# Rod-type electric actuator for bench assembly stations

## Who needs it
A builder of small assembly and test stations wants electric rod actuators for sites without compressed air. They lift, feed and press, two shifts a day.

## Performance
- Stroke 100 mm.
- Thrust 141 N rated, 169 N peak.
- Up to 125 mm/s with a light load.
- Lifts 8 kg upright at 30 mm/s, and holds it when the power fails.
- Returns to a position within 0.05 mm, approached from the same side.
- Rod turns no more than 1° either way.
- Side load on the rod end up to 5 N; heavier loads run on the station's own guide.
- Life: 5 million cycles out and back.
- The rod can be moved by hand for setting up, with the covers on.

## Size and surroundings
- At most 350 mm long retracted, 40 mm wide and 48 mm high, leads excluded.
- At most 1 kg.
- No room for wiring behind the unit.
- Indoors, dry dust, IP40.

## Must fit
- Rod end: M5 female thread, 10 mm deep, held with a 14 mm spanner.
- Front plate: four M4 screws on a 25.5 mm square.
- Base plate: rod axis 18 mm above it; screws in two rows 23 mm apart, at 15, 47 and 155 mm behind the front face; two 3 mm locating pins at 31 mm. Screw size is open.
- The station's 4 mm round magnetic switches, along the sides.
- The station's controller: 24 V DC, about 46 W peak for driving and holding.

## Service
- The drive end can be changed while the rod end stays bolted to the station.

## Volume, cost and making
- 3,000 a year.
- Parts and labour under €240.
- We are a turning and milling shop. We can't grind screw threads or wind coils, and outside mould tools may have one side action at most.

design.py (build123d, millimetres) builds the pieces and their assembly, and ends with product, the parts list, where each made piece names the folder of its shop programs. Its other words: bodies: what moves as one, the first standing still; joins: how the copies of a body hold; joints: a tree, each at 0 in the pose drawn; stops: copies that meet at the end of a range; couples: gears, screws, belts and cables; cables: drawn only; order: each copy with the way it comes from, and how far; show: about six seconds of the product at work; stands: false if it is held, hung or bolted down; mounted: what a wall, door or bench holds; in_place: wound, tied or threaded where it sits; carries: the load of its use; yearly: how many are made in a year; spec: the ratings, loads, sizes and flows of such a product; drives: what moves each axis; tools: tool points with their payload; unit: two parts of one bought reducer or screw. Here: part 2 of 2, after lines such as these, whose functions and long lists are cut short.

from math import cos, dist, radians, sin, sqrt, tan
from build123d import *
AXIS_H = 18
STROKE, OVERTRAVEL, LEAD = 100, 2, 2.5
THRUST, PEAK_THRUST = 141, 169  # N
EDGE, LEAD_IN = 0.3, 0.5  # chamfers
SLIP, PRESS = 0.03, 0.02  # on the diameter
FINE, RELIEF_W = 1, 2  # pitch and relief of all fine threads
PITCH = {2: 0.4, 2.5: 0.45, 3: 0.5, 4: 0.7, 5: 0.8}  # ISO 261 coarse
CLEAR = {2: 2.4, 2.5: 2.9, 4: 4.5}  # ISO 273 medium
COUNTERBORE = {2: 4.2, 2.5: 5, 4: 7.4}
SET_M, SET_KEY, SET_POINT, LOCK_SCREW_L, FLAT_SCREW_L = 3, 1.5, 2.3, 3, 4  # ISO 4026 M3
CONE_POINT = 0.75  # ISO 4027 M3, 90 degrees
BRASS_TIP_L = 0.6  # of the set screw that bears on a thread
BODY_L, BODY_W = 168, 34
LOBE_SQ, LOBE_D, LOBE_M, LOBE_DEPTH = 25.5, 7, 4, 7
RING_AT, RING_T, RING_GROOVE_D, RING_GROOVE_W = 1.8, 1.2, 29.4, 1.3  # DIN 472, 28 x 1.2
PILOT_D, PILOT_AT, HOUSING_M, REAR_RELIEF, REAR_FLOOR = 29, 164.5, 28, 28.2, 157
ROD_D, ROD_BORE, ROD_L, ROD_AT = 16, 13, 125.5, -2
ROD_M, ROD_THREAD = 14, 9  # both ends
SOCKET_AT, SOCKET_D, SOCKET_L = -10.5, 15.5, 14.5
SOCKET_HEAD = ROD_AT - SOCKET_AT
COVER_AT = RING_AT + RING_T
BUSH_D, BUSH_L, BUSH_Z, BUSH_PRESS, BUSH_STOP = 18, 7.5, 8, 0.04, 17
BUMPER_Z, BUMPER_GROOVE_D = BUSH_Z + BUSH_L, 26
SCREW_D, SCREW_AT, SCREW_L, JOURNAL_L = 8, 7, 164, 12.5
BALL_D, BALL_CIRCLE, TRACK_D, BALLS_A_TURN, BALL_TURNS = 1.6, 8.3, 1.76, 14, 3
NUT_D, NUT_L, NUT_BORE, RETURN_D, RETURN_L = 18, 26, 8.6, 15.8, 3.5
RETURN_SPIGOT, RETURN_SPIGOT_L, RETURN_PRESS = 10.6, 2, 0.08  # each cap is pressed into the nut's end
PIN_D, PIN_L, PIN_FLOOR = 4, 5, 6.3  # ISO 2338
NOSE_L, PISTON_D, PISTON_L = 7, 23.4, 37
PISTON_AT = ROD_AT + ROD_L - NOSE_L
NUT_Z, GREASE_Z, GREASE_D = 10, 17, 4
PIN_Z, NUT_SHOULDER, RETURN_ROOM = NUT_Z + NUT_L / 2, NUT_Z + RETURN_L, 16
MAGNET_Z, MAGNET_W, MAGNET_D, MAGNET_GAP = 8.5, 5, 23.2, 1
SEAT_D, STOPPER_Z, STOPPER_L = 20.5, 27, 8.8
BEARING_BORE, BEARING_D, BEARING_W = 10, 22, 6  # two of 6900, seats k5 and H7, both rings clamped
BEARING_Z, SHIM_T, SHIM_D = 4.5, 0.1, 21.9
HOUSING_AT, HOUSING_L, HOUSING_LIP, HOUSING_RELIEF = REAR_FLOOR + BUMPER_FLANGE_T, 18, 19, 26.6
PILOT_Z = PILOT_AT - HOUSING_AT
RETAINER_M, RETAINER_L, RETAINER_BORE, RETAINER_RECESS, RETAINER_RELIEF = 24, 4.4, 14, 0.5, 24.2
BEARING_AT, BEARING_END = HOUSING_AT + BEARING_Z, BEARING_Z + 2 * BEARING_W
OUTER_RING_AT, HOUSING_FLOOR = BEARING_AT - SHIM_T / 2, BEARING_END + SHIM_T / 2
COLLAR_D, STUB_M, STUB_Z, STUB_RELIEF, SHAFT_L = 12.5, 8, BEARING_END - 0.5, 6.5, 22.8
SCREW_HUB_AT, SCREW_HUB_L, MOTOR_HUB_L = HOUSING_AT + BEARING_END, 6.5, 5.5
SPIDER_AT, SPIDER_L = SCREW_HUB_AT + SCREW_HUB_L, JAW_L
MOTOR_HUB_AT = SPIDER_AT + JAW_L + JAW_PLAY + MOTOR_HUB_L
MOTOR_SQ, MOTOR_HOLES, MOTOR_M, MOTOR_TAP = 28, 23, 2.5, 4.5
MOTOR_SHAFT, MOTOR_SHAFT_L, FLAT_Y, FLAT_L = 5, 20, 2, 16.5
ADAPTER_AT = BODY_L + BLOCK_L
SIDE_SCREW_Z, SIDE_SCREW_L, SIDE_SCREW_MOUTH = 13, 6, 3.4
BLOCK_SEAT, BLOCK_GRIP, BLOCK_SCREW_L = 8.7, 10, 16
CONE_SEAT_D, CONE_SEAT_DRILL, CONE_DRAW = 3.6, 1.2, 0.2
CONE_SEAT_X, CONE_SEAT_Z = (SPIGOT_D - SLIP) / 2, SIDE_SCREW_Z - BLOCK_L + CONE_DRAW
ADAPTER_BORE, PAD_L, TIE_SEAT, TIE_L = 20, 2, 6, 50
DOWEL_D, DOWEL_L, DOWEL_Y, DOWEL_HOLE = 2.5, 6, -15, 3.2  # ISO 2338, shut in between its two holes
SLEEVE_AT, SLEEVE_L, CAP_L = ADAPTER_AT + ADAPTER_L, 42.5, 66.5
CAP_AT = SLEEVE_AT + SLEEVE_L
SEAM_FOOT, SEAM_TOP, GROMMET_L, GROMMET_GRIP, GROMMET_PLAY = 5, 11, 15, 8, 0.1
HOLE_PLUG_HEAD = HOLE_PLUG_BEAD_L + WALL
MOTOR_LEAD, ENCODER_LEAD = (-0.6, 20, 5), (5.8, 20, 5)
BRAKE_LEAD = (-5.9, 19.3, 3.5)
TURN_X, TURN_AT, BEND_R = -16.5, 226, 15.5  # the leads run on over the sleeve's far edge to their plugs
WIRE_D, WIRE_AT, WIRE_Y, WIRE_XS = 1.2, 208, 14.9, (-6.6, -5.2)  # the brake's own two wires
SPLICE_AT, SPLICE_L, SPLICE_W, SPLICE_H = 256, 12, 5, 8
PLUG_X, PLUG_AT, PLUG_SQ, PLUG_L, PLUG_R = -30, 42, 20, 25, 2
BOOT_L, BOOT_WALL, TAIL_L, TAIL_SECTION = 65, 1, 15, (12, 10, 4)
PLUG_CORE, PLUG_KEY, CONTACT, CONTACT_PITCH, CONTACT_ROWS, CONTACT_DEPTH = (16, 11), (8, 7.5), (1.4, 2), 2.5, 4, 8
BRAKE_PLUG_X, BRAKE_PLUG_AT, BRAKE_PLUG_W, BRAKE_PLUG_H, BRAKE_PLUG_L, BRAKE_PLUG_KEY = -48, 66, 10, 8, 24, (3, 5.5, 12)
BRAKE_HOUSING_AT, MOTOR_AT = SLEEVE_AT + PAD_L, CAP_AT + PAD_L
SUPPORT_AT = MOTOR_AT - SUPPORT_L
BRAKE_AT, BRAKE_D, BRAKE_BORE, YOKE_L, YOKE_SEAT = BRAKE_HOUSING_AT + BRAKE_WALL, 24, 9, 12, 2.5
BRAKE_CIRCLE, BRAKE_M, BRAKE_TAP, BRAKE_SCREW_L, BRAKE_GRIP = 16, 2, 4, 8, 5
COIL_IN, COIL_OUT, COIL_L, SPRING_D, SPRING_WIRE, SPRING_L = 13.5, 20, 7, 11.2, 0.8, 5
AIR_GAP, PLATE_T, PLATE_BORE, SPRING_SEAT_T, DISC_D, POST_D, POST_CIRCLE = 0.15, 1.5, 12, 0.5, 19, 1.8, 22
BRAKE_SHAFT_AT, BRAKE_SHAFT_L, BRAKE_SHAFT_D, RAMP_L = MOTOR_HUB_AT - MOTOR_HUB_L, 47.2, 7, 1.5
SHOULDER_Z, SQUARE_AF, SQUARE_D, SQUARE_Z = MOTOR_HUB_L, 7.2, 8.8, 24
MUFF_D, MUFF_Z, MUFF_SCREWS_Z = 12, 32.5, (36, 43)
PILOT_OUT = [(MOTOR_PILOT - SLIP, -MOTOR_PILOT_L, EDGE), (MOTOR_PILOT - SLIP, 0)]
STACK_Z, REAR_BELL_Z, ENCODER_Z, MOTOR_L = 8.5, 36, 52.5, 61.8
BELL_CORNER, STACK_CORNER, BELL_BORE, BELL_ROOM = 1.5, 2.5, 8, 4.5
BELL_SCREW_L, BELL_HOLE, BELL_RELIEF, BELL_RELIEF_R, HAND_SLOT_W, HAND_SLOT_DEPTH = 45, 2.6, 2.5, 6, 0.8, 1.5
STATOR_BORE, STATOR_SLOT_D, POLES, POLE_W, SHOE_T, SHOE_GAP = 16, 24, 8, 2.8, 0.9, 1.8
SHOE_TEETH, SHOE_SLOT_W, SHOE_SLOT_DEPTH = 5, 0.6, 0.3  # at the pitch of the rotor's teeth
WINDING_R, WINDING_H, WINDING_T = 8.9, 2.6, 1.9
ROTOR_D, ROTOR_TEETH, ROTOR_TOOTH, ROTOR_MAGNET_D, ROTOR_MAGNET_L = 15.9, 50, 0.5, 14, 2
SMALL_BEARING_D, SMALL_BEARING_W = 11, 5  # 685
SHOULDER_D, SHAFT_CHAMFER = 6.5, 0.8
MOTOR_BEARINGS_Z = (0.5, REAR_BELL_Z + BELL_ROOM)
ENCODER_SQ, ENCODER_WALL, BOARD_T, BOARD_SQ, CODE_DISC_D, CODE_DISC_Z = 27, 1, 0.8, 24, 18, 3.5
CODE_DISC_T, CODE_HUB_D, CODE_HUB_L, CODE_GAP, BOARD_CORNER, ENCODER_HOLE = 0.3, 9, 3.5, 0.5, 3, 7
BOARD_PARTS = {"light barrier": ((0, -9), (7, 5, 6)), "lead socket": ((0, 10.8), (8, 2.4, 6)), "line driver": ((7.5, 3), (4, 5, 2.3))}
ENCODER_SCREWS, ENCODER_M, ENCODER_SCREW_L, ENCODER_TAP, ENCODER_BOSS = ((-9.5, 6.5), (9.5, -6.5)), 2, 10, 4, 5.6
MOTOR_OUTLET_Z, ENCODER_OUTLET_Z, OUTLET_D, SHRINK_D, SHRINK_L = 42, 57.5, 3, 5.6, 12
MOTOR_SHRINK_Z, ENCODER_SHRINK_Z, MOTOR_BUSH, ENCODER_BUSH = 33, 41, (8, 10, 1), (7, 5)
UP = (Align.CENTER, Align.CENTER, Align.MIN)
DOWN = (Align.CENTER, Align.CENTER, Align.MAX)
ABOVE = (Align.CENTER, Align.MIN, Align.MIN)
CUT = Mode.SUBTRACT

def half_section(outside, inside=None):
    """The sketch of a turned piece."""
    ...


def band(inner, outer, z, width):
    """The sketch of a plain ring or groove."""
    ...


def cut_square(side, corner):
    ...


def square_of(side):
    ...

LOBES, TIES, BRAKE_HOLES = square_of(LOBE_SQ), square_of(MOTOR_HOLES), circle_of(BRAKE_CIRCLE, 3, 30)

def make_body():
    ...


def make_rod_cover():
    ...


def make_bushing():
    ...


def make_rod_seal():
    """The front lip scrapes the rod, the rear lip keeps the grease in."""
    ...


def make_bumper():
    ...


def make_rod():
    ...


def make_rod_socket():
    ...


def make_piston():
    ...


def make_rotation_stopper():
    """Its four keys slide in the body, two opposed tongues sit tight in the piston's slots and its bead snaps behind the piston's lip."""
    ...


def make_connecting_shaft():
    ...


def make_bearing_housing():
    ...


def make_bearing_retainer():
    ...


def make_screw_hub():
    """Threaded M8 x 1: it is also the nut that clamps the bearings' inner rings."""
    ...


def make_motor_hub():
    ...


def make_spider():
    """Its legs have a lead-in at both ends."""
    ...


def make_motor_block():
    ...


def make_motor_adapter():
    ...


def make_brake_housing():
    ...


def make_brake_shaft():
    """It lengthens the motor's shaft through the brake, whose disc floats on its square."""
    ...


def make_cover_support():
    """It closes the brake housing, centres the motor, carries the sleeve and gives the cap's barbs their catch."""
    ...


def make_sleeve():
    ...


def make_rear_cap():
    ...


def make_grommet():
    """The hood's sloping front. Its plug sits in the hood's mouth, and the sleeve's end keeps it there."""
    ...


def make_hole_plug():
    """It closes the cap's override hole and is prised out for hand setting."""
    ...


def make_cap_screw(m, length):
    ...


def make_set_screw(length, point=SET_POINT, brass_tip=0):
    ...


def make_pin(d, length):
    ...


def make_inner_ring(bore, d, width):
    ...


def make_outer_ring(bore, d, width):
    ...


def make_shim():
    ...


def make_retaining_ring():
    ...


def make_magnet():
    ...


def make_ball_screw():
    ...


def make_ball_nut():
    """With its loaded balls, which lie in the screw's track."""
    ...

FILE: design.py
def make_return_cap():
    with BuildPart() as cap:
        revolve(half_section([(RETURN_D, 0, LEAD_IN), (RETURN_D, RETURN_L)], [(NUT_BORE, 0), (NUT_BORE, RETURN_L)]), Axis.Z)
        revolve(band(NUT_D - 4.5 * BALL_D, NUT_D - 2.3 * BALL_D, RETURN_L - TRACK_D, TRACK_D), Axis.Z, mode=CUT)
        revolve(band(NUT_BORE, RETURN_SPIGOT + RETURN_PRESS, RETURN_L, RETURN_SPIGOT_L), Axis.Z)
    return cap.part


# ---------------------------------------------------------------- Bought brake, drawn applied
def make_brake_yoke():
    with BuildPart() as yoke:
        revolve(half_section([(BRAKE_D - SLIP, 0, LEAD_IN), (BRAKE_D - SLIP, YOKE_L)], [(BRAKE_BORE, 0), (BRAKE_BORE, YOKE_L)]), Axis.Z)
        revolve(band(COIL_IN, COIL_OUT, YOKE_L - COIL_L, COIL_L), Axis.Z, mode=CUT)
        revolve(band(0, SPRING_D + 0.2, YOKE_L + AIR_GAP - SPRING_L, SPRING_L), Axis.Z, mode=CUT)
        with Locations(*BRAKE_HOLES):
            Cylinder(BRAKE_M / 2, BRAKE_TAP, align=UP, mode=CUT)
    return yoke.part


def make_brake_coil():
    with BuildPart() as coil:
        revolve(band(COIL_IN, COIL_OUT, 0, COIL_L - LEAD_IN), Axis.Z)
    return coil.part


def make_brake_spring():
    with BuildPart() as spring:
        revolve(band(SPRING_D - 2 * SPRING_WIRE, SPRING_D, 0, SPRING_L), Axis.Z)
    return spring.part


def make_brake_armature():
    with BuildPart() as armature:
        revolve(band(PLATE_BORE, BRAKE_D, 0, PLATE_T), Axis.Z)
        revolve(band(SPRING_D - 2 * SPRING_WIRE, BRAKE_D, 0, SPRING_SEAT_T), Axis.Z)
        with BuildSketch(), PolarLocations(BRAKE_D / 2, 3, 90):
            SlotCenterToCenter(BRAKE_D - POST_CIRCLE, POST_D + 0.1)
        extrude(amount=PLATE_T, mode=CUT)
    return armature.part


def make_brake_disc():
    with BuildPart() as disc:
        with BuildSketch():
            Circle(DISC_D / 2)
            Rectangle(SQUARE_AF + 0.05, SQUARE_AF + 0.05, mode=CUT)
        extrude(amount=PLATE_T)
    return disc.part


def make_brake_plate():
    """With the three posts that hold it on the yoke and guide the armature."""
    with BuildPart() as plate:
        revolve(band(PLATE_BORE, BRAKE_D, 0, PLATE_T), Axis.Z)
        with PolarLocations(POST_CIRCLE / 2, 3, 90):
            Cylinder(POST_D / 2, AIR_GAP + 2 * PLATE_T, align=DOWN)
    return plate.part


# ---------------------------------------------------------------- Bought motor; its parts share the origin of its front face
def make_front_bell():
    with BuildPart() as bell:
        extrude(cut_square(MOTOR_SQ, BELL_CORNER), STACK_Z)
        revolve(half_section(PILOT_OUT), Axis.Z)
        Hole(BELL_BORE / 2)
        revolve(band(0, SMALL_BEARING_D, MOTOR_BEARINGS_Z[0], STACK_Z), Axis.Z, mode=CUT)
        revolve(band(0, STATOR_SLOT_D, MOTOR_BEARINGS_Z[0] + SMALL_BEARING_W, STACK_Z), Axis.Z, mode=CUT)
        with Locations(*TIES):
            Hole(MOTOR_M / 2)
    return bell.part


def make_stator():
    """A stack of insulated laminations 0.35 thick, with eight toothed poles."""
    with BuildPart() as stator:
        with BuildSketch(Plane.XY.offset(STACK_Z)):
            add(cut_square(MOTOR_SQ, STACK_CORNER))
            Circle(STATOR_SLOT_D / 2, mode=CUT)
            Circle(STATOR_BORE / 2 + SHOE_T)
            with PolarLocations(0, POLES):
                Rectangle(STATOR_SLOT_D / 2 + 1, POLE_W, align=(Align.MIN, Align.CENTER))
            Circle(STATOR_BORE / 2, mode=CUT)
            with PolarLocations(STATOR_BORE / 2, POLES, 180 / POLES):
                Rectangle(4 * SHOE_T, SHOE_GAP, mode=CUT)
            for k in range(1, SHOE_TEETH):
                with PolarLocations(STATOR_BORE / 2, POLES, (k - SHOE_TEETH / 2) * 360 / ROTOR_TEETH):
                    Rectangle(2 * SHOE_SLOT_DEPTH, SHOE_SLOT_W, mode=CUT)
            with Locations(*TIES):
                Circle(BELL_HOLE / 2, mode=CUT)
        extrude(amount=REAR_BELL_Z - STACK_Z)
    return stator.part


def make_winding():
    stack = REAR_BELL_Z - STACK_Z
    with BuildPart() as winding:
        with BuildSketch(Plane.YZ.offset(WINDING_R)), Locations((0, STACK_Z + stack / 2)):
            RectangleRounded(POLE_W + 2 * WINDING_T, stack + 2 * WINDING_T, WINDING_T)
            Rectangle(POLE_W, stack, mode=CUT)
        extrude(amount=WINDING_H)
    return winding.part


def make_rotor():
    """Two toothed cups, half a tooth apart, on a disc magnet; the slot in the shaft's rear end moves the rod by hand."""
    cup = (REAR_BELL_Z - STACK_Z - ROTOR_MAGNET_L) / 2
    shoulder = MOTOR_BEARINGS_Z[0] + SMALL_BEARING_W
    with BuildPart() as rotor:
        revolve(half_section([(MOTOR_SHAFT, -MOTOR_SHAFT_L, SHAFT_CHAMFER), (MOTOR_SHAFT, MOTOR_L, EDGE)]), Axis.Z)
        revolve(band(0, SHOULDER_D, shoulder, MOTOR_BEARINGS_Z[1] - shoulder), Axis.Z)
        revolve(band(0, ROTOR_MAGNET_D, STACK_Z + cup, ROTOR_MAGNET_L), Axis.Z)
        with Locations((0, FLAT_Y, -MOTOR_SHAFT_L)):
            Box(MOTOR_SHAFT, MOTOR_SHAFT, FLAT_L, align=ABOVE, mode=CUT)
        with Locations((0, 0, MOTOR_L)):
            Box(MOTOR_SHAFT, HAND_SLOT_W, HAND_SLOT_DEPTH, align=DOWN, mode=CUT)
        for z, start in ((STACK_Z, 0), (REAR_BELL_Z - cup, 180 / ROTOR_TEETH)):
            with BuildSketch(Plane.XY.offset(z)):
                Circle(ROTOR_D / 2)
                with PolarLocations(ROTOR_D / 2, ROTOR_TEETH, start):
                    Rectangle(2 * ROTOR_TOOTH, ROTOR_TOOTH, mode=CUT)
            extrude(amount=cup)
    return rotor.part


def make_rear_bell():
    with BuildPart() as bell:
        with BuildSketch(Plane.XY.offset(REAR_BELL_Z)):
            add(cut_square(MOTOR_SQ, BELL_CORNER))
            Circle(BELL_BORE / 2, mode=CUT)
            with Locations(*TIES):
                Circle(BELL_HOLE / 2, mode=CUT)
        extrude(amount=ENCODER_Z - REAR_BELL_Z)
        revolve(band(0, STATOR_SLOT_D, REAR_BELL_Z, BELL_ROOM), Axis.Z, mode=CUT)
        revolve(band(0, SMALL_BEARING_D, MOTOR_BEARINGS_Z[1], SMALL_BEARING_W), Axis.Z, mode=CUT)
        with Locations((0, 0, ENCODER_Z)):
            with Locations(*square_of(MOTOR_SQ)):
                Cylinder(BELL_RELIEF_R, BELL_RELIEF, align=DOWN, mode=CUT)
            with Locations(*ENCODER_SCREWS):
                Hole(ENCODER_M / 2, ENCODER_TAP)
    return bell.part


def make_winding_board():
    with BuildPart() as board:
        revolve(band(STATOR_BORE + 1, STATOR_SLOT_D, REAR_BELL_Z + WINDING_T, BOARD_T), Axis.Z)
    return board.part


def make_encoder_board():
    """With its forked two-channel light barrier below the shaft, and its line driver and lead socket above."""
    with BuildPart() as board:
        with BuildSketch(Plane.XY.offset(ENCODER_Z)):
            add(cut_square(BOARD_SQ, BOARD_CORNER))
            Circle(BELL_BORE / 2, mode=CUT)
            with Locations(*ENCODER_SCREWS):
                Circle(CLEAR[ENCODER_M] / 2, mode=CUT)
        extrude(amount=BOARD_T)
        for place, sides in BOARD_PARTS.values():
            with Locations((*place, ENCODER_Z)):
                Box(*sides, align=UP)
        revolve(band(0, CODE_DISC_D + 2 * CODE_GAP, ENCODER_Z + CODE_DISC_Z - CODE_GAP, CODE_DISC_T + 2 * CODE_GAP), Axis.Z, mode=CUT)
    return board.part


def make_encoder_disc():
    with BuildPart() as disc:
        revolve(band(MOTOR_SHAFT, CODE_DISC_D, ENCODER_Z + CODE_DISC_Z, CODE_DISC_T), Axis.Z)
        revolve(band(MOTOR_SHAFT, CODE_HUB_D, ENCODER_Z + CODE_DISC_Z, CODE_HUB_L), Axis.Z)
    return disc.part


def make_encoder_cover():
    depth = MOTOR_L - ENCODER_Z
    with BuildPart() as cover:
        with Locations((0, 0, ENCODER_Z)):
            Box(ENCODER_SQ, ENCODER_SQ, depth, align=UP)
        fillet([e for e in cover.edges() if e.center().Z > ENCODER_Z + 1], BELL_CORNER)
        with Locations((0, 0, ENCODER_Z)):
            Box(ENCODER_SQ - 2 * ENCODER_WALL, ENCODER_SQ - 2 * ENCODER_WALL, depth - ENCODER_WALL, align=UP, mode=CUT)
        with Locations((0, 0, MOTOR_L)):
            Hole(ENCODER_HOLE / 2)
            with Locations(*ENCODER_SCREWS):
                Cylinder(ENCODER_BOSS / 2, depth - BOARD_T, align=DOWN)
                CounterBoreHole(CLEAR[ENCODER_M] / 2, COUNTERBORE[ENCODER_M] / 2, ENCODER_M)
    return cover.part


def make_motor_outlet():
    """The phase wires' bush on the rear bell, and the shrink sleeve in which they enter the cable."""
    x, y, _ = MOTOR_LEAD
    with BuildPart() as outlet:
        with Locations(Plane((-x, MOTOR_SQ / 2, MOTOR_OUTLET_Z), x_dir=(1, 0, 0), z_dir=(0, 1, 0))):
            Box(*MOTOR_BUSH, align=UP)
            Cylinder(OUTLET_D / 2, y - MOTOR_SQ / 2, align=UP)
        with Locations((-x, y, MOTOR_SHRINK_Z)):
            Cylinder(SHRINK_D / 2, SHRINK_L, align=UP)
    return outlet.part


def make_encoder_outlet():
    x, y, _ = ENCODER_LEAD
    start = ENCODER_SHRINK_Z + SHRINK_L
    bend = ENCODER_OUTLET_Z - start
    with BuildPart() as outlet:
        with Locations((-x, y, ENCODER_SHRINK_Z)):
            Cylinder(SHRINK_D / 2, SHRINK_L, align=UP)
        with BuildSketch(Plane.XY.offset(start)), Locations((-x, y)):
            Circle(OUTLET_D / 2)
        revolve(axis=Axis((0, y - bend, start), (1, 0, 0)), revolution_arc=90)
        with Locations(Plane((-x, ENCODER_SQ / 2, ENCODER_OUTLET_Z), x_dir=(1, 0, 0), z_dir=(0, 1, 0))):
            Box(*ENCODER_BUSH, y - bend - ENCODER_SQ / 2, align=UP)
    return outlet.part


# ---------------------------------------------------------------- Bought plugs
def make_brake_splice():
    with BuildPart() as splice:
        with BuildSketch(), Locations((-BRAKE_LEAD[0], MOTOR_SQ / 2)):
            RectangleRounded(SPLICE_W, SPLICE_H, PLUG_R, align=(Align.CENTER, Align.MIN))
        extrude(amount=SPLICE_L)
        fillet(splice.edges().group_by(Axis.Z)[-1], PLUG_R / 2)
    return splice.part


def make_motor_plug():
    """A keyed housing with 2 x 6 contacts at 2.5 mm, in its boot."""
    with BuildPart() as plug:
        with BuildSketch():
            RectangleRounded(PLUG_SQ, PLUG_SQ, PLUG_R)
        extrude(amount=PLUG_L)
        with BuildSketch(Plane.XY.offset(PLUG_L)):
            RectangleRounded(PLUG_SQ, PLUG_SQ, PLUG_R)
        with BuildSketch(Plane.XY.offset(BOOT_L - TAIL_L)):
            RectangleRounded(*TAIL_SECTION)
        loft()
        extrude(plug.faces().sort_by(Axis.Z)[-1], TAIL_L)
        with BuildSketch():
            RectangleRounded(PLUG_SQ - 2 * BOOT_WALL, PLUG_SQ - 2 * BOOT_WALL, PLUG_R - BOOT_WALL)
            Rectangle(*PLUG_CORE, mode=CUT)
            Rectangle(*PLUG_KEY, align=(Align.CENTER, Align.MIN), mode=CUT)
            with GridLocations(CONTACT_PITCH, CONTACT_ROWS, 6, 2):
                Rectangle(*CONTACT)
        extrude(amount=CONTACT_DEPTH, mode=CUT)
    return plug.part


def make_brake_plug():
    """A keyed housing with two contacts."""
    with BuildPart() as plug:
        with BuildSketch():
            RectangleRounded(BRAKE_PLUG_W, BRAKE_PLUG_H, PLUG_R / 2)
        extrude(amount=BRAKE_PLUG_L)
        chamfer(plug.edges().group_by(Axis.Z)[-1], LEAD_IN)
        Box(*BRAKE_PLUG_KEY, align=ABOVE)
        with GridLocations(CONTACT_PITCH, 0, 2, 1):
            Box(*CONTACT, CONTACT_DEPTH, align=UP, mode=CUT)
    return plug.part


# ---------------------------------------------------------------- Assembly
def station(y, x=0, z=AXIS_H):
    return Location(Plane((x, y, z), x_dir=(-1, 0, 0), z_dir=(0, 1, 0)))


BACKWARDS = Rot(0, 180, 0)
NUT_AT = PISTON_AT + NUT_Z
ARMATURE_AT = BRAKE_AT + YOKE_L + AIR_GAP
SIDE_SCREW_X = CONE_SEAT_X - (CONE_SEAT_D - CONE_POINT) / 2 + CONE_DRAW + SIDE_SCREW_L

if __name__ == "__main__":
    bumper, return_cap, winding = make_bumper(), make_return_cap(), make_winding()
    inner, outer = (ring(BEARING_BORE, BEARING_D, BEARING_W) for ring in (make_inner_ring, make_outer_ring))
    small_inner, small_outer = (ring(MOTOR_SHAFT, SMALL_BEARING_D, SMALL_BEARING_W) for ring in (make_inner_ring, make_outer_ring))
    block_screw, tie_screw = make_cap_screw(LOBE_M, BLOCK_SCREW_L), make_cap_screw(MOTOR_M, TIE_L)
    brake_screw, bell_screw = make_cap_screw(BRAKE_M, BRAKE_SCREW_L), make_cap_screw(MOTOR_M, BELL_SCREW_L)
    encoder_screw = make_cap_screw(ENCODER_M, ENCODER_SCREW_L)
    side_screw, flat_screw = make_set_screw(SIDE_SCREW_L, CONE_POINT), make_set_screw(FLAT_SCREW_L)
    lock_screw = make_set_screw(LOCK_SCREW_L, brass_tip=BRASS_TIP_L)
    assembly = Compound(children=[
        station(0) * make_body(),  # Body-1
        station(RING_AT) * make_retaining_ring(),  # Retaining ring-1
        station(COVER_AT) * make_rod_cover(),  # Rod cover-1
        station(COVER_AT) * make_rod_seal(),  # Rod seal-1
        station(COVER_AT + BUSH_Z) * make_bushing(),  # Bushing-1
        station(COVER_AT + BUMPER_Z) * bumper,  # Bumper-1
        station(HOUSING_AT) * BACKWARDS * bumper,  # Bumper-2

        station(SOCKET_AT) * make_rod_socket(),  # Rod socket-1
        station(ROD_AT) * make_rod(),  # Rod-1
        station(PISTON_AT) * make_piston(),  # Piston-1
        station(PISTON_AT + MAGNET_Z) * make_magnet(),  # Magnet band-1
        station(PISTON_AT + STOPPER_Z) * make_rotation_stopper(),  # Rotation stopper-1
        Location((0, PISTON_AT + PIN_Z, AXIS_H + PIN_FLOOR)) * make_pin(PIN_D, PIN_L),  # Parallel pin-1
        station(NUT_AT + RETURN_L) * make_ball_nut(),  # Ball nut-1
        station(NUT_AT) * return_cap,  # Return cap-1
        station(NUT_AT + NUT_L) * BACKWARDS * return_cap,  # Return cap-2
        station(SCREW_AT) * make_ball_screw(),  # Ball screw-1

        station(HOUSING_AT) * make_connecting_shaft(),  # Connecting shaft-1
        station(HOUSING_AT) * make_bearing_housing(),  # Bearing housing-1
        station(OUTER_RING_AT - RETAINER_L) * make_bearing_retainer(),  # Bearing retainer-1
        *[station(BEARING_AT + k * BEARING_W) * inner for k in range(2)],  # Screw bearing inner ring
        *[station(OUTER_RING_AT + k * (BEARING_W + SHIM_T)) * outer for k in range(2)],  # Screw bearing outer ring
        station(OUTER_RING_AT + BEARING_W) * make_shim(),  # Preload shim-1
        station(SCREW_HUB_AT) * make_screw_hub(),  # Screw hub-1
        Location((0, SCREW_HUB_AT + SCREW_HUB_L / 2, AXIS_H + STUB_M / 2 + BRASS_TIP_L + LOCK_SCREW_L)) * lock_screw,  # Hub lock screw-1
        station(SPIDER_AT) * make_spider(),  # Spider-1
        station(MOTOR_HUB_AT) * BACKWARDS * make_motor_hub(),  # Motor hub-1
        Location((0, MOTOR_HUB_AT - MOTOR_HUB_L / 2, AXIS_H + FLAT_Y + FLAT_SCREW_L)) * flat_screw,  # Shaft set screw-1

        station(BODY_L) * make_motor_block(),  # Motor block-1
        *[station(BODY_L + BLOCK_GRIP) * Pos(x, y) * block_screw for x, y in LOBES],  # Block screw
        station(ADAPTER_AT - DOWEL_L / 2) * Pos(0, DOWEL_Y) * make_pin(DOWEL_D, DOWEL_L),  # Dowel-1
        *[Location((s * SIDE_SCREW_X, BODY_L + SIDE_SCREW_Z, AXIS_H), (0, s * 90, 0)) * side_screw for s in (1, -1)],  # Side set screw
        station(ADAPTER_AT) * make_motor_adapter(),  # Motor adapter-1
        *[station(ADAPTER_AT + TIE_SEAT) * Pos(x, y) * BACKWARDS * tie_screw for x, y in TIES],  # Tie screw

        station(BRAKE_HOUSING_AT) * make_brake_housing(),  # Brake housing-1
        station(BRAKE_SHAFT_AT) * make_brake_shaft(),  # Brake shaft-1
        Location((0, BRAKE_SHAFT_AT + MUFF_SCREWS_Z[0], AXIS_H + FLAT_Y + FLAT_SCREW_L)) * flat_screw,  # Shaft set screw-2
        Location((0, BRAKE_SHAFT_AT + MUFF_SCREWS_Z[1], AXIS_H + FLAT_Y + FLAT_SCREW_L)) * flat_screw,  # Shaft set screw-3
        station(BRAKE_AT) * make_brake_yoke(),  # Brake yoke-1
        station(BRAKE_AT + YOKE_L - COIL_L) * make_brake_coil(),  # Brake coil-1
        station(ARMATURE_AT - SPRING_L) * make_brake_spring(),  # Brake spring-1
        station(ARMATURE_AT) * make_brake_armature(),  # Brake armature-1
        station(ARMATURE_AT + PLATE_T) * make_brake_disc(),  # Brake disc-1
        station(ARMATURE_AT + 2 * PLATE_T) * make_brake_plate(),  # Brake plate-1
        *[station(BRAKE_AT - BRAKE_GRIP) * Pos(x, y) * BACKWARDS * brake_screw for x, y in BRAKE_HOLES],  # Brake screw
        station(SUPPORT_AT) * make_cover_support(),  # Cover support-1

        station(MOTOR_AT) * make_front_bell(),  # Motor front bell-1
        station(MOTOR_AT) * make_stator(),  # Motor stator-1
        *[station(MOTOR_AT) * Rot(0, 0, 360 * k / POLES) * winding for k in range(POLES)],  # Motor winding
        station(MOTOR_AT) * make_winding_board(),  # Winding board-1
        station(MOTOR_AT) * make_rotor(),  # Motor rotor-1
        *[station(MOTOR_AT + z) * small_inner for z in MOTOR_BEARINGS_Z],  # Motor bearing inner ring
        *[station(MOTOR_AT + z) * small_outer for z in MOTOR_BEARINGS_Z],  # Motor bearing outer ring
        station(MOTOR_AT) * make_rear_bell(),  # Motor rear bell-1
        *[station(MOTOR_AT + ENCODER_Z - BELL_RELIEF) * Pos(x, y) * bell_screw for x, y in TIES],  # Bell screw
        station(MOTOR_AT) * make_encoder_board(),  # Encoder board-1
        station(MOTOR_AT) * make_encoder_disc(),  # Encoder disc-1
        station(MOTOR_AT) * make_encoder_cover(),  # Encoder cover-1
        *[station(MOTOR_AT + MOTOR_L - ENCODER_M) * Pos(x, y) * encoder_screw for x, y in ENCODER_SCREWS],  # Encoder screw
        station(MOTOR_AT) * make_motor_outlet(),  # Motor outlet-1
        station(MOTOR_AT) * make_encoder_outlet(),  # Encoder outlet-1

        station(SLEEVE_AT) * make_sleeve(),  # Sleeve-1
        station(CAP_AT) * make_grommet(),  # Grommet-1
        station(CAP_AT) * make_rear_cap(),  # Rear cap-1
        station(CAP_AT + CAP_L - HOLE_PLUG_HEAD) * make_hole_plug(),  # Hole plug-1
        station(SPLICE_AT) * make_brake_splice(),  # Brake splice-1
        station(PLUG_AT, PLUG_X, PLUG_SQ / 2) * make_motor_plug(),  # Motor plug-1
        station(BRAKE_PLUG_AT, BRAKE_PLUG_X, BRAKE_PLUG_H / 2) * make_brake_plug(),  # Brake plug-1
    ])


# ---------------------------------------------------------------- Product
FRONT, REAR, TOP, BOTTOM, NEAR, FAR = [0, -1, 0], [0, 1, 0], [0, 0, 1], [0, 0, -1], [1, 0, 0], [-1, 0, 0]


def made(name, material, finish):
    return {name: {"folder": name.lower().replace(" ", "_"), "material": material, "finish": finish}}


def part_of(unit, material, finish, grams, **more):
    return {"bought": unit, "material": material, "finish": finish, "grams": grams, **more}


def thread(male, d, pitch, z0, z1, at=(0, 0)):
    return {"male": male, "d": d, "pitch": pitch, "from": [*at, z0], "to": [*at, z1]}


def copies(name, count):
    return [f"{name}-{k + 1}" for k in range(count)]


def put(names, way, travel):
    return {"put": [names] if isinstance(names, str) else names, "from": way, "travel": travel}


def lead(spec, start, plug_x, plug_y, plug_z):
    """A lead's way: forward under the hood, through the grommet, over the sleeve's far edge and down to its plug."""
    x, height, d = spec
    z, y = AXIS_H + height, TURN_AT - (x - TURN_X)
    floor_x = TURN_X - BEND_R + (plug_x - PLUG_X)
    way = [([x, start, z], FRONT), ([x, CAP_AT + GROMMET_L, z], FRONT), ([x, TURN_AT, z], FRONT), ([TURN_X, y, z], FAR),
           ([TURN_X - BEND_R, y, z - BEND_R], BOTTOM), ([floor_x, y - 1.5 * BEND_R, d / 2], FRONT),
           ([plug_x, plug_y + 5, plug_z], FRONT), ([plug_x, plug_y, plug_z], FRONT)]
    return {"d": d, "finish": "#d8d8d8 plastic", "through": [["frame", *point] for point in way]}

def brake_wire(x):
    """From the yoke up through the housing's window, then back under sleeve and grommet to the splice."""
    y, z = WIRE_AT, AXIS_H + WIRE_Y
    rise = WIRE_Y - sqrt((BRAKE_D / 2) ** 2 - x ** 2)
    way = [([x, y, z - rise], TOP), ([x, y + rise, z], REAR), ([x, SUPPORT_AT, z], REAR), ([x, SPLICE_AT, z], REAR)]
    return {"d": WIRE_D, "finish": "#2850a0 plastic", "through": [["frame", *point] for point in way]}


BALL_SCREW = "ball screw 8 x 2.5 right-hand, 164 long, with end-cap nut 18 x 26, 2 kN"
MOTOR = "stepper motor NEMA 11, 24 V 1 A 0.12 N m, with encoder of 800 pulses"
BRAKE = "spring-applied brake 24 V 2.9 W 0.06 N m, 24 x 17"
ALUMINIUM, EXTRUSION, STEEL = "aluminium 6061-T6", "aluminium 6063-T6", "free-cutting steel 11SMnPb30"
LAMINATIONS = "electrical steel M270-35A"
DARK, BEIGE = "#303032 anodised", "#d2cbba"

SCREW_SET = ["Ball screw-1", "Ball nut-1", *copies("Return cap", 2)]
BRAKE_SET = [f"Brake {part}-1" for part in ("yoke", "coil", "spring", "armature", "disc", "plate")]
MOTOR_SET = ["Motor front bell-1", "Motor stator-1", *copies("Motor winding", POLES), "Winding board-1", "Motor rotor-1",
             *copies("Motor bearing inner ring", 2), *copies("Motor bearing outer ring", 2), "Motor rear bell-1", *copies("Bell screw", 4),
             "Encoder board-1", "Encoder disc-1", "Encoder cover-1", *copies("Encoder screw", 2), "Motor outlet-1", "Encoder outlet-1"]

PIECES = {
    **made("Body", EXTRUSION, "aluminium"),
    **made("Rod cover", ALUMINIUM, "aluminium"),
    **made("Bushing", "phosphor bronze", "bronze"),
    **made("Rod seal", "rubber NBR", "black rubber"),
    **made("Bumper", "TPU", "#c89a3c plastic"),
    **made("Rod", "stainless steel 304", "chrome"),
    **made("Rod socket", STEEL, "#808184 nickel"),
    **made("Piston", ALUMINIUM, "aluminium"),
    **made("Rotation stopper", "acetal (POM)", "white plastic"),
    **made("Connecting shaft", STEEL, "nickel"),
    **made("Bearing housing", ALUMINIUM, "aluminium"),
    **made("Bearing retainer", ALUMINIUM, "nickel"),
    **made("Screw hub", ALUMINIUM, "aluminium"),
    **made("Motor hub", ALUMINIUM, "aluminium"),
    **made("Spider", "rubber NBR", "black rubber"),
    **made("Motor block", EXTRUSION, DARK),
    **made("Motor adapter", EXTRUSION, DARK),
    **made("Brake housing", ALUMINIUM, "aluminium"),
    **made("Brake shaft", "stainless steel 303", "stainless steel"),
    **made("Cover support", ALUMINIUM, "aluminium"),
    **made("Sleeve", EXTRUSION, f"{BEIGE} paint"),
    **made("Rear cap", "PC-ABS", f"{BEIGE} plastic"),
    **made("Grommet", "PC-ABS", f"{BEIGE} plastic"),
    **made("Hole plug", "rubber NBR", "black rubber"),

    "Retaining ring": {"bought": "internal circlip DIN 472 28 x 1.2", "material": "spring steel", "finish": "#55565a steel", "grams": 1.8, "flexible": True},
    "Magnet band": {"bought": "rubber-bonded ferrite magnet band 5 x 1.35, 68 long", "material": "rubber", "finish": "#40342e plastic", "grams": 1.7},
    "Parallel pin": {"bought": f"ISO2338 {PIN_D}x{PIN_L}"},
    "Dowel": {"bought": f"ISO2338 {DOWEL_D}x{DOWEL_L}"},
    "Screw bearing inner ring": {"bought": "BEARING 6900"},
    "Screw bearing outer ring": {"bought": "BEARING 6900"},
    "Preload shim": {"bought": "shim washer 19 x 22, graded 0.05 to 0.1 in steps of 0.01", "material": "spring steel", "finish": "steel", "grams": 0.07},
    "Block screw": {"bought": f"ISO4762 M{LOBE_M}x{BLOCK_SCREW_L}"},
    "Tie screw": {"bought": f"ISO4762 M{MOTOR_M}x{TIE_L}"},
    "Brake screw": {"bought": f"ISO4762 M{BRAKE_M}x{BRAKE_SCREW_L}"},
    "Hub lock screw": {"bought": f"socket set screw M{SET_M}x{LOCK_SCREW_L} with brass tip", "material": "bolt steel 23MnB4", "finish": "blackened steel",
                       "grams": 0.2, "threads": [thread(True, SET_M, PITCH[SET_M], 0, -LOCK_SCREW_L)]},
    "Shaft set screw": {"bought": f"ISO4026 M{SET_M}x{FLAT_SCREW_L}"},
    "Side set screw": {"bought": f"cone-point set screw ISO 4027 M{SET_M}x{SIDE_SCREW_L}", "material": "bolt steel 23MnB4", "finish": "blackened steel",
                       "grams": 0.25, "threads": [thread(True, SET_M, PITCH[SET_M], 0, (SET_M - CONE_POINT) / 2 - SIDE_SCREW_L)]},

    "Ball screw": part_of(BALL_SCREW, "alloy steel 42CrMo4", "steel", 55),
    "Ball nut": part_of(BALL_SCREW, "alloy steel 42CrMo4", "steel", 29),
    "Return cap": part_of(BALL_SCREW, "acetal (POM)", "black plastic", 0.8),

    "Brake yoke": part_of(BRAKE, "mild steel S235", "zinc steel", 25,
                          threads=[thread(False, BRAKE_M, PITCH[BRAKE_M], 0, BRAKE_TAP, at) for at in BRAKE_HOLES]),
    "Brake coil": part_of(BRAKE, "copper", "copper", 7),
    "Brake spring": part_of(BRAKE, "spring steel", "steel", 0.4),
    "Brake armature": part_of(BRAKE, "mild steel S235", "zinc steel", 4.3),
    "Brake disc": part_of(BRAKE, "phenolic laminate", "#6b4a2b plastic", 0.6),
    "Brake plate": part_of(BRAKE, "mild steel S235", "zinc steel", 4.2),

    "Motor front bell": part_of(MOTOR, "aluminium A380", "aluminium", 13,
                                threads=[thread(False, MOTOR_M, PITCH[MOTOR_M], 0, MOTOR_TAP, at) for at in TIES]),
    "Motor stator": part_of(MOTOR, LAMINATIONS, "blackened steel", 84),
    "Motor winding": part_of(MOTOR, "copper", "copper", 2.5),
    "Winding board": part_of(MOTOR, "FR4", "#1f7a45 plastic", 0.4),
    "Motor rotor": part_of(MOTOR, LAMINATIONS, "steel", 47),  # one piece with its NdFeB magnet and non-magnetic stainless shaft
    "Motor bearing inner ring": part_of(MOTOR, "bearing steel 100Cr6", "steel", 0.6),
    "Motor bearing outer ring": part_of(MOTOR, "bearing steel 100Cr6", "steel", 1.4),
    "Motor rear bell": part_of(MOTOR, "aluminium A380", "aluminium", 25),
    "Bell screw": part_of(MOTOR, "bolt steel 23MnB4", "zinc steel", 2),
    "Encoder board": part_of(MOTOR, "FR4", "#1f7a45 plastic", 1.5),
    "Encoder disc": part_of(MOTOR, "stainless steel 304", "stainless steel", 1.7),
    "Encoder cover": part_of(MOTOR, "PBT-GF30", "black plastic", 2.7),
    "Encoder screw": part_of(MOTOR, "bolt steel 23MnB4", "zinc steel", 0.4),
    "Motor outlet": part_of(MOTOR, "PVC", "black plastic", 0.8),
    "Encoder outlet": part_of(MOTOR, "PVC", "black plastic", 0.8),

    "Brake splice": {"bought": "closed-end crimp connector, 2 poles, in a shrink cap, 24 V 3 A", "material": "PA6", "finish": "black plastic", "grams": 0.8},
    "Motor plug": {"bought": "keyed plug with boot, 12 poles, 24 V 3 A", "material": "PVC", "finish": "#55575a plastic", "grams": 14},
    "Brake plug": {"bought": "keyed plug, 2 poles, 24 V 3 A", "material": "PA6", "finish": "#55575a plastic", "grams": 2},
}
PIECES["Body"]["threads"] = [thread(False, HOUSING_M, FINE, PILOT_AT, REAR_FLOOR + RELIEF_W)]
PIECES["Rod"]["threads"] = [thread(False, ROD_M, FINE, 0, ROD_THREAD), thread(False, ROD_M, FINE, ROD_L, ROD_L - ROD_THREAD)]
PIECES["Rod socket"]["threads"] = [thread(True, ROD_M, FINE, SOCKET_L, SOCKET_HEAD + RELIEF_W)]
PIECES["Piston"]["threads"] = [thread(True, ROD_M, FINE, 0, NOSE_L - RELIEF_W)]
PIECES["Bearing housing"]["threads"] = [thread(True, HOUSING_M, FINE, 0, PILOT_Z - RELIEF_W), thread(False, RETAINER_M, FINE, 0, RETAINER_L)]
PIECES["Bearing retainer"]["threads"] = [thread(True, RETAINER_M, FINE, RETAINER_L, 0)]
PIECES["Connecting shaft"]["threads"] = [thread(True, STUB_M, FINE, SHAFT_L, STUB_Z + RELIEF_W)]
PIECES["Screw hub"]["threads"] = [thread(False, STUB_M, FINE, 0, SCREW_HUB_L)]

product = {
    "name": "Rod-type electric actuator",
    "yearly": 3000,
    "pieces": PIECES,
    "bodies": {
        "frame": ["Body-1"],
        "rod": ["Rod-1", "Rod socket-1", "Piston-1", "Magnet band-1", "Rotation stopper-1", "Parallel pin-1", "Ball nut-1", *copies("Return cap", 2)],
        "spindle": ["Ball screw-1", "Connecting shaft-1", *copies("Screw bearing inner ring", 2), "Screw hub-1",
                    "Hub lock screw-1", "Spider-1", "Motor hub-1", *copies("Shaft set screw", 3), "Brake shaft-1",
                    "Brake disc-1", "Motor rotor-1", *copies("Motor bearing inner ring", 2), "Encoder disc-1"],
    },
    # Bearing housing, retainer, screw hub and all screws are set with removable thread locker.
    "joins": [
        ["Rod socket-1", "Rod-1", "glue"],
        ["Rod-1", "Piston-1", "glue"],
        ["Magnet band-1", "Piston-1", "glue"],
        ["Bushing-1", "Rod cover-1", "press"],
        ["Rod seal-1", "Rod cover-1", "snap"],
        ["Retaining ring-1", "Body-1", "snap"],
        *[[cap, "Ball nut-1", "press"] for cap in copies("Return cap", 2)],
        ["Ball nut-1", "Piston-1", "glue"],
        ["Parallel pin-1", "Piston-1", "press"],
        ["Rotation stopper-1", "Piston-1", "snap"],
        ["Ball screw-1", "Connecting shaft-1", "press"],
        ["Dowel-1", "Motor block-1", "press"],
        ["Rear cap-1", "Cover support-1", "snap"],
        ["Hole plug-1", "Rear cap-1", "snap"],
    ],
    "joints": [
        {"name": "stroke", "type": "slide", "on": "frame", "moves": "rod", "at": [0, 0, AXIS_H], "axis": FRONT,
         "range": [-OVERTRAVEL, STROKE + OVERTRAVEL]},
        {"name": "screw", "type": "hinge", "on": "frame", "moves": "spindle", "at": [0, BEARING_AT + BEARING_W, AXIS_H], "axis": REAR},
    ],
    "stops": [
        {"joint": "stroke", "at": -OVERTRAVEL, "between": ["Piston-1", "Bumper-2"]},
        {"joint": "stroke", "at": STROKE + OVERTRAVEL, "between": ["Piston-1", "Bumper-1"]},
    ],
    "couples": [{"follows": "screw", "drive": "stroke", "ratio": 360 / LEAD, "between": ["Ball screw-1", "Ball nut-1"], "unit": True}],
    # At 90 % efficiency, with 15 N for the drag of seal and guides, 141 N at the rod's tip takes 0.069 N m of the motor's 0.12,
    # and lifting 8 kg at 3 m/s2 takes 0.075.
    # Holding 8 kg takes 0.031 N m of the brake's 0.06.
    # Force and speed don't come together: 8 kg up to 35 mm/s, about 1 kg at 125 mm/s (3000 rpm)
    "drives": [{"joint": "stroke", "by": ["Motor stator-1", "Motor rotor-1"], "rated": THRUST, "peak": PEAK_THRUST, "speed": 125, "brake": True}],
    "tools": [{"on": "Rod socket-1", "at": [0, SOCKET_AT, AXIS_H], "payload_kg": 8}],
    # The controller is a box of its own; it holds the drivers, and its stop input cuts the motor and brake rails.
    #   24 V motor rail, 1.8 A peak: two H-bridges of 1 A > motor plug, 4 poles > motor lead, 4 x 0.3 mm2 > phases A and B
    #   5 V encoder rail, 0.1 A: supply, return, A, /A, B, /B and screen > motor plug, 7 poles > encoder lead > encoder board
    #   24 V brake rail, 0.12 A: release output and return > brake plug > brake lead, 2 x 0.2 mm2 > splice > two wires > brake coil
    "cables": [
        lead(MOTOR_LEAD, MOTOR_AT + MOTOR_SHRINK_Z, PLUG_X - 2.6, PLUG_AT + BOOT_L, PLUG_SQ / 2),
        lead(ENCODER_LEAD, MOTOR_AT + ENCODER_SHRINK_Z, PLUG_X + 2.6, PLUG_AT + BOOT_L, PLUG_SQ / 2),
        lead(BRAKE_LEAD, SPLICE_AT, BRAKE_PLUG_X, BRAKE_PLUG_AT + BRAKE_PLUG_L, BRAKE_PLUG_H / 2),
        *[brake_wire(x) for x in WIRE_XS],
    ],
    "order": [
        {"group": "piston", "steps": [
            {"put": ["Piston-1"]},
            {"put": ["Magnet band-1"], "in_place": "wound"},
            put("Rotation stopper-1", REAR, 20)]},
        {"group": "fixed bearing", "steps": [
            {"put": ["Bearing housing-1"]},
            put(["Screw bearing inner ring-2", "Screw bearing outer ring-2"], FRONT, 25),
            put("Preload shim-1", FRONT, 20),
            put(["Screw bearing inner ring-1", "Screw bearing outer ring-1"], FRONT, 20),
            put("Bearing retainer-1", FRONT, 15)]},
        {"group": "screw drive", "steps": [
            {"put": SCREW_SET},
            put("Connecting shaft-1", REAR, 20),  # pressed to the shoulder; the screw's tip then runs true within 0.1
            put("@piston", FRONT, 155),  # retaining compound goes on the nut's rear half; a peg through both grease holes clocks it
            put("Parallel pin-1", TOP, 15),
            put("Bumper-2", REAR, 35),
            put("@fixed bearing", REAR, 30),
            put("Screw hub-1", REAR, 15),  # 2 N m, with a spanner on its flats against a key in the shaft's end
            put("Hub lock screw-1", TOP, 15),
            put("Rod-1", FRONT, 125),
            put("Rod socket-1", FRONT, 15)]},  # both are tightened against the piston, held in a collet, so the stopper takes no torque
        {"group": "rod guide", "steps": [
            {"put": ["Rod cover-1"]},
            put("Bushing-1", REAR, 20),
            put("Rod seal-1", FRONT, 15),  # folded to a kidney and let spring open in its groove
            put("Bumper-1", REAR, 10)]},
        {"group": "brake", "steps": [
            {"put": ["Brake housing-1"]},
            put(BRAKE_SET, REAR, 40),  # its wires stand up through the open window
            put(copies("Brake screw", 3), FRONT, 20)]},
        {"group": "motor unit", "steps": [
            {"put": MOTOR_SET},
            put("Brake shaft-1", FRONT, 20),
            put(["Shaft set screw-2", "Shaft set screw-3"], TOP, 20),
            put("Cover support-1", FRONT, 65),
            put("@brake", FRONT, 55),  # released by 24 V, so that its disc finds the square
            put("Brake splice-1", TOP, 15),  # it comes on the brake's wires
            put("Motor hub-1", FRONT, 20),
            put("Shaft set screw-1", TOP, 20),
            put("Sleeve-1", FRONT, 60),
            put("Motor adapter-1", FRONT, 20),
            put(copies("Tie screw", 4), FRONT, 70)]},
        {"put": ["Body-1"]},
        put("@screw drive", REAR, 190),
        put("@rod guide", FRONT, 40),  # the socket's nose and the rod's ramp lead the greased lips on
        put("Retaining ring-1", FRONT, 20),
        put("Motor block-1", REAR, 25),
        put(copies("Block screw", 4), REAR, 30),
        put("Dowel-1", REAR, 15),
        put("Spider-1", REAR, 15),
        put("@motor unit", REAR, 20),  # both hubs' set screws up and the brake released, so that the lead-ins turn the jaws into mesh
        put("Side set screw-1", NEAR, 15),
        put("Side set screw-2", FAR, 15),
        put("Grommet-1", TOP, 15),
        put("Rear cap-1", REAR, 75),
        put("Hole plug-1", REAR, 15),
        put(["Motor plug-1", "Brake plug-1"], TOP, 40),  # they come on the leads of motor and brake
    ],
    "show": [
        {"move": {"stroke": 80}, "seconds": 1.2},
        {"move": {"stroke": STROKE}, "seconds": 0.8, "steady": True},
        {"move": {"stroke": STROKE}, "seconds": 0.5},
        {"move": {"stroke": 0}, "seconds": 1.5},
        {"move": {"stroke": 50}, "seconds": 1},
        {"move": {"stroke": 0}, "seconds": 1},
    ],
    "carries": [{"on": ["Rod socket-1"], "newtons": THRUST, "way": REAR}],
    "stands": False,
    "mounted": ["Body-1"],
    "spec": {
        "size": [312.5, None, 43],
        "grams": 880,
        "volts": 24,
        "watts": 46,
        "ip": 40,  # with the plug in the cap's override hole
        "mates": [["Rod socket-1", "M5"], ["Body-1", "holes 25.5"], ["Cover support-1", "NEMA 11"]],
        "work": [{"drive": "stroke", "by": "motor", "out": "stroke", "travel": STROKE, "newtons": THRUST, "rated": PEAK_THRUST}],
        "loads": [{"on": "Rod socket-1", "newtons": THRUST, "way": REAR, "at": [0, SOCKET_AT, AXIS_H]}],
    },
}
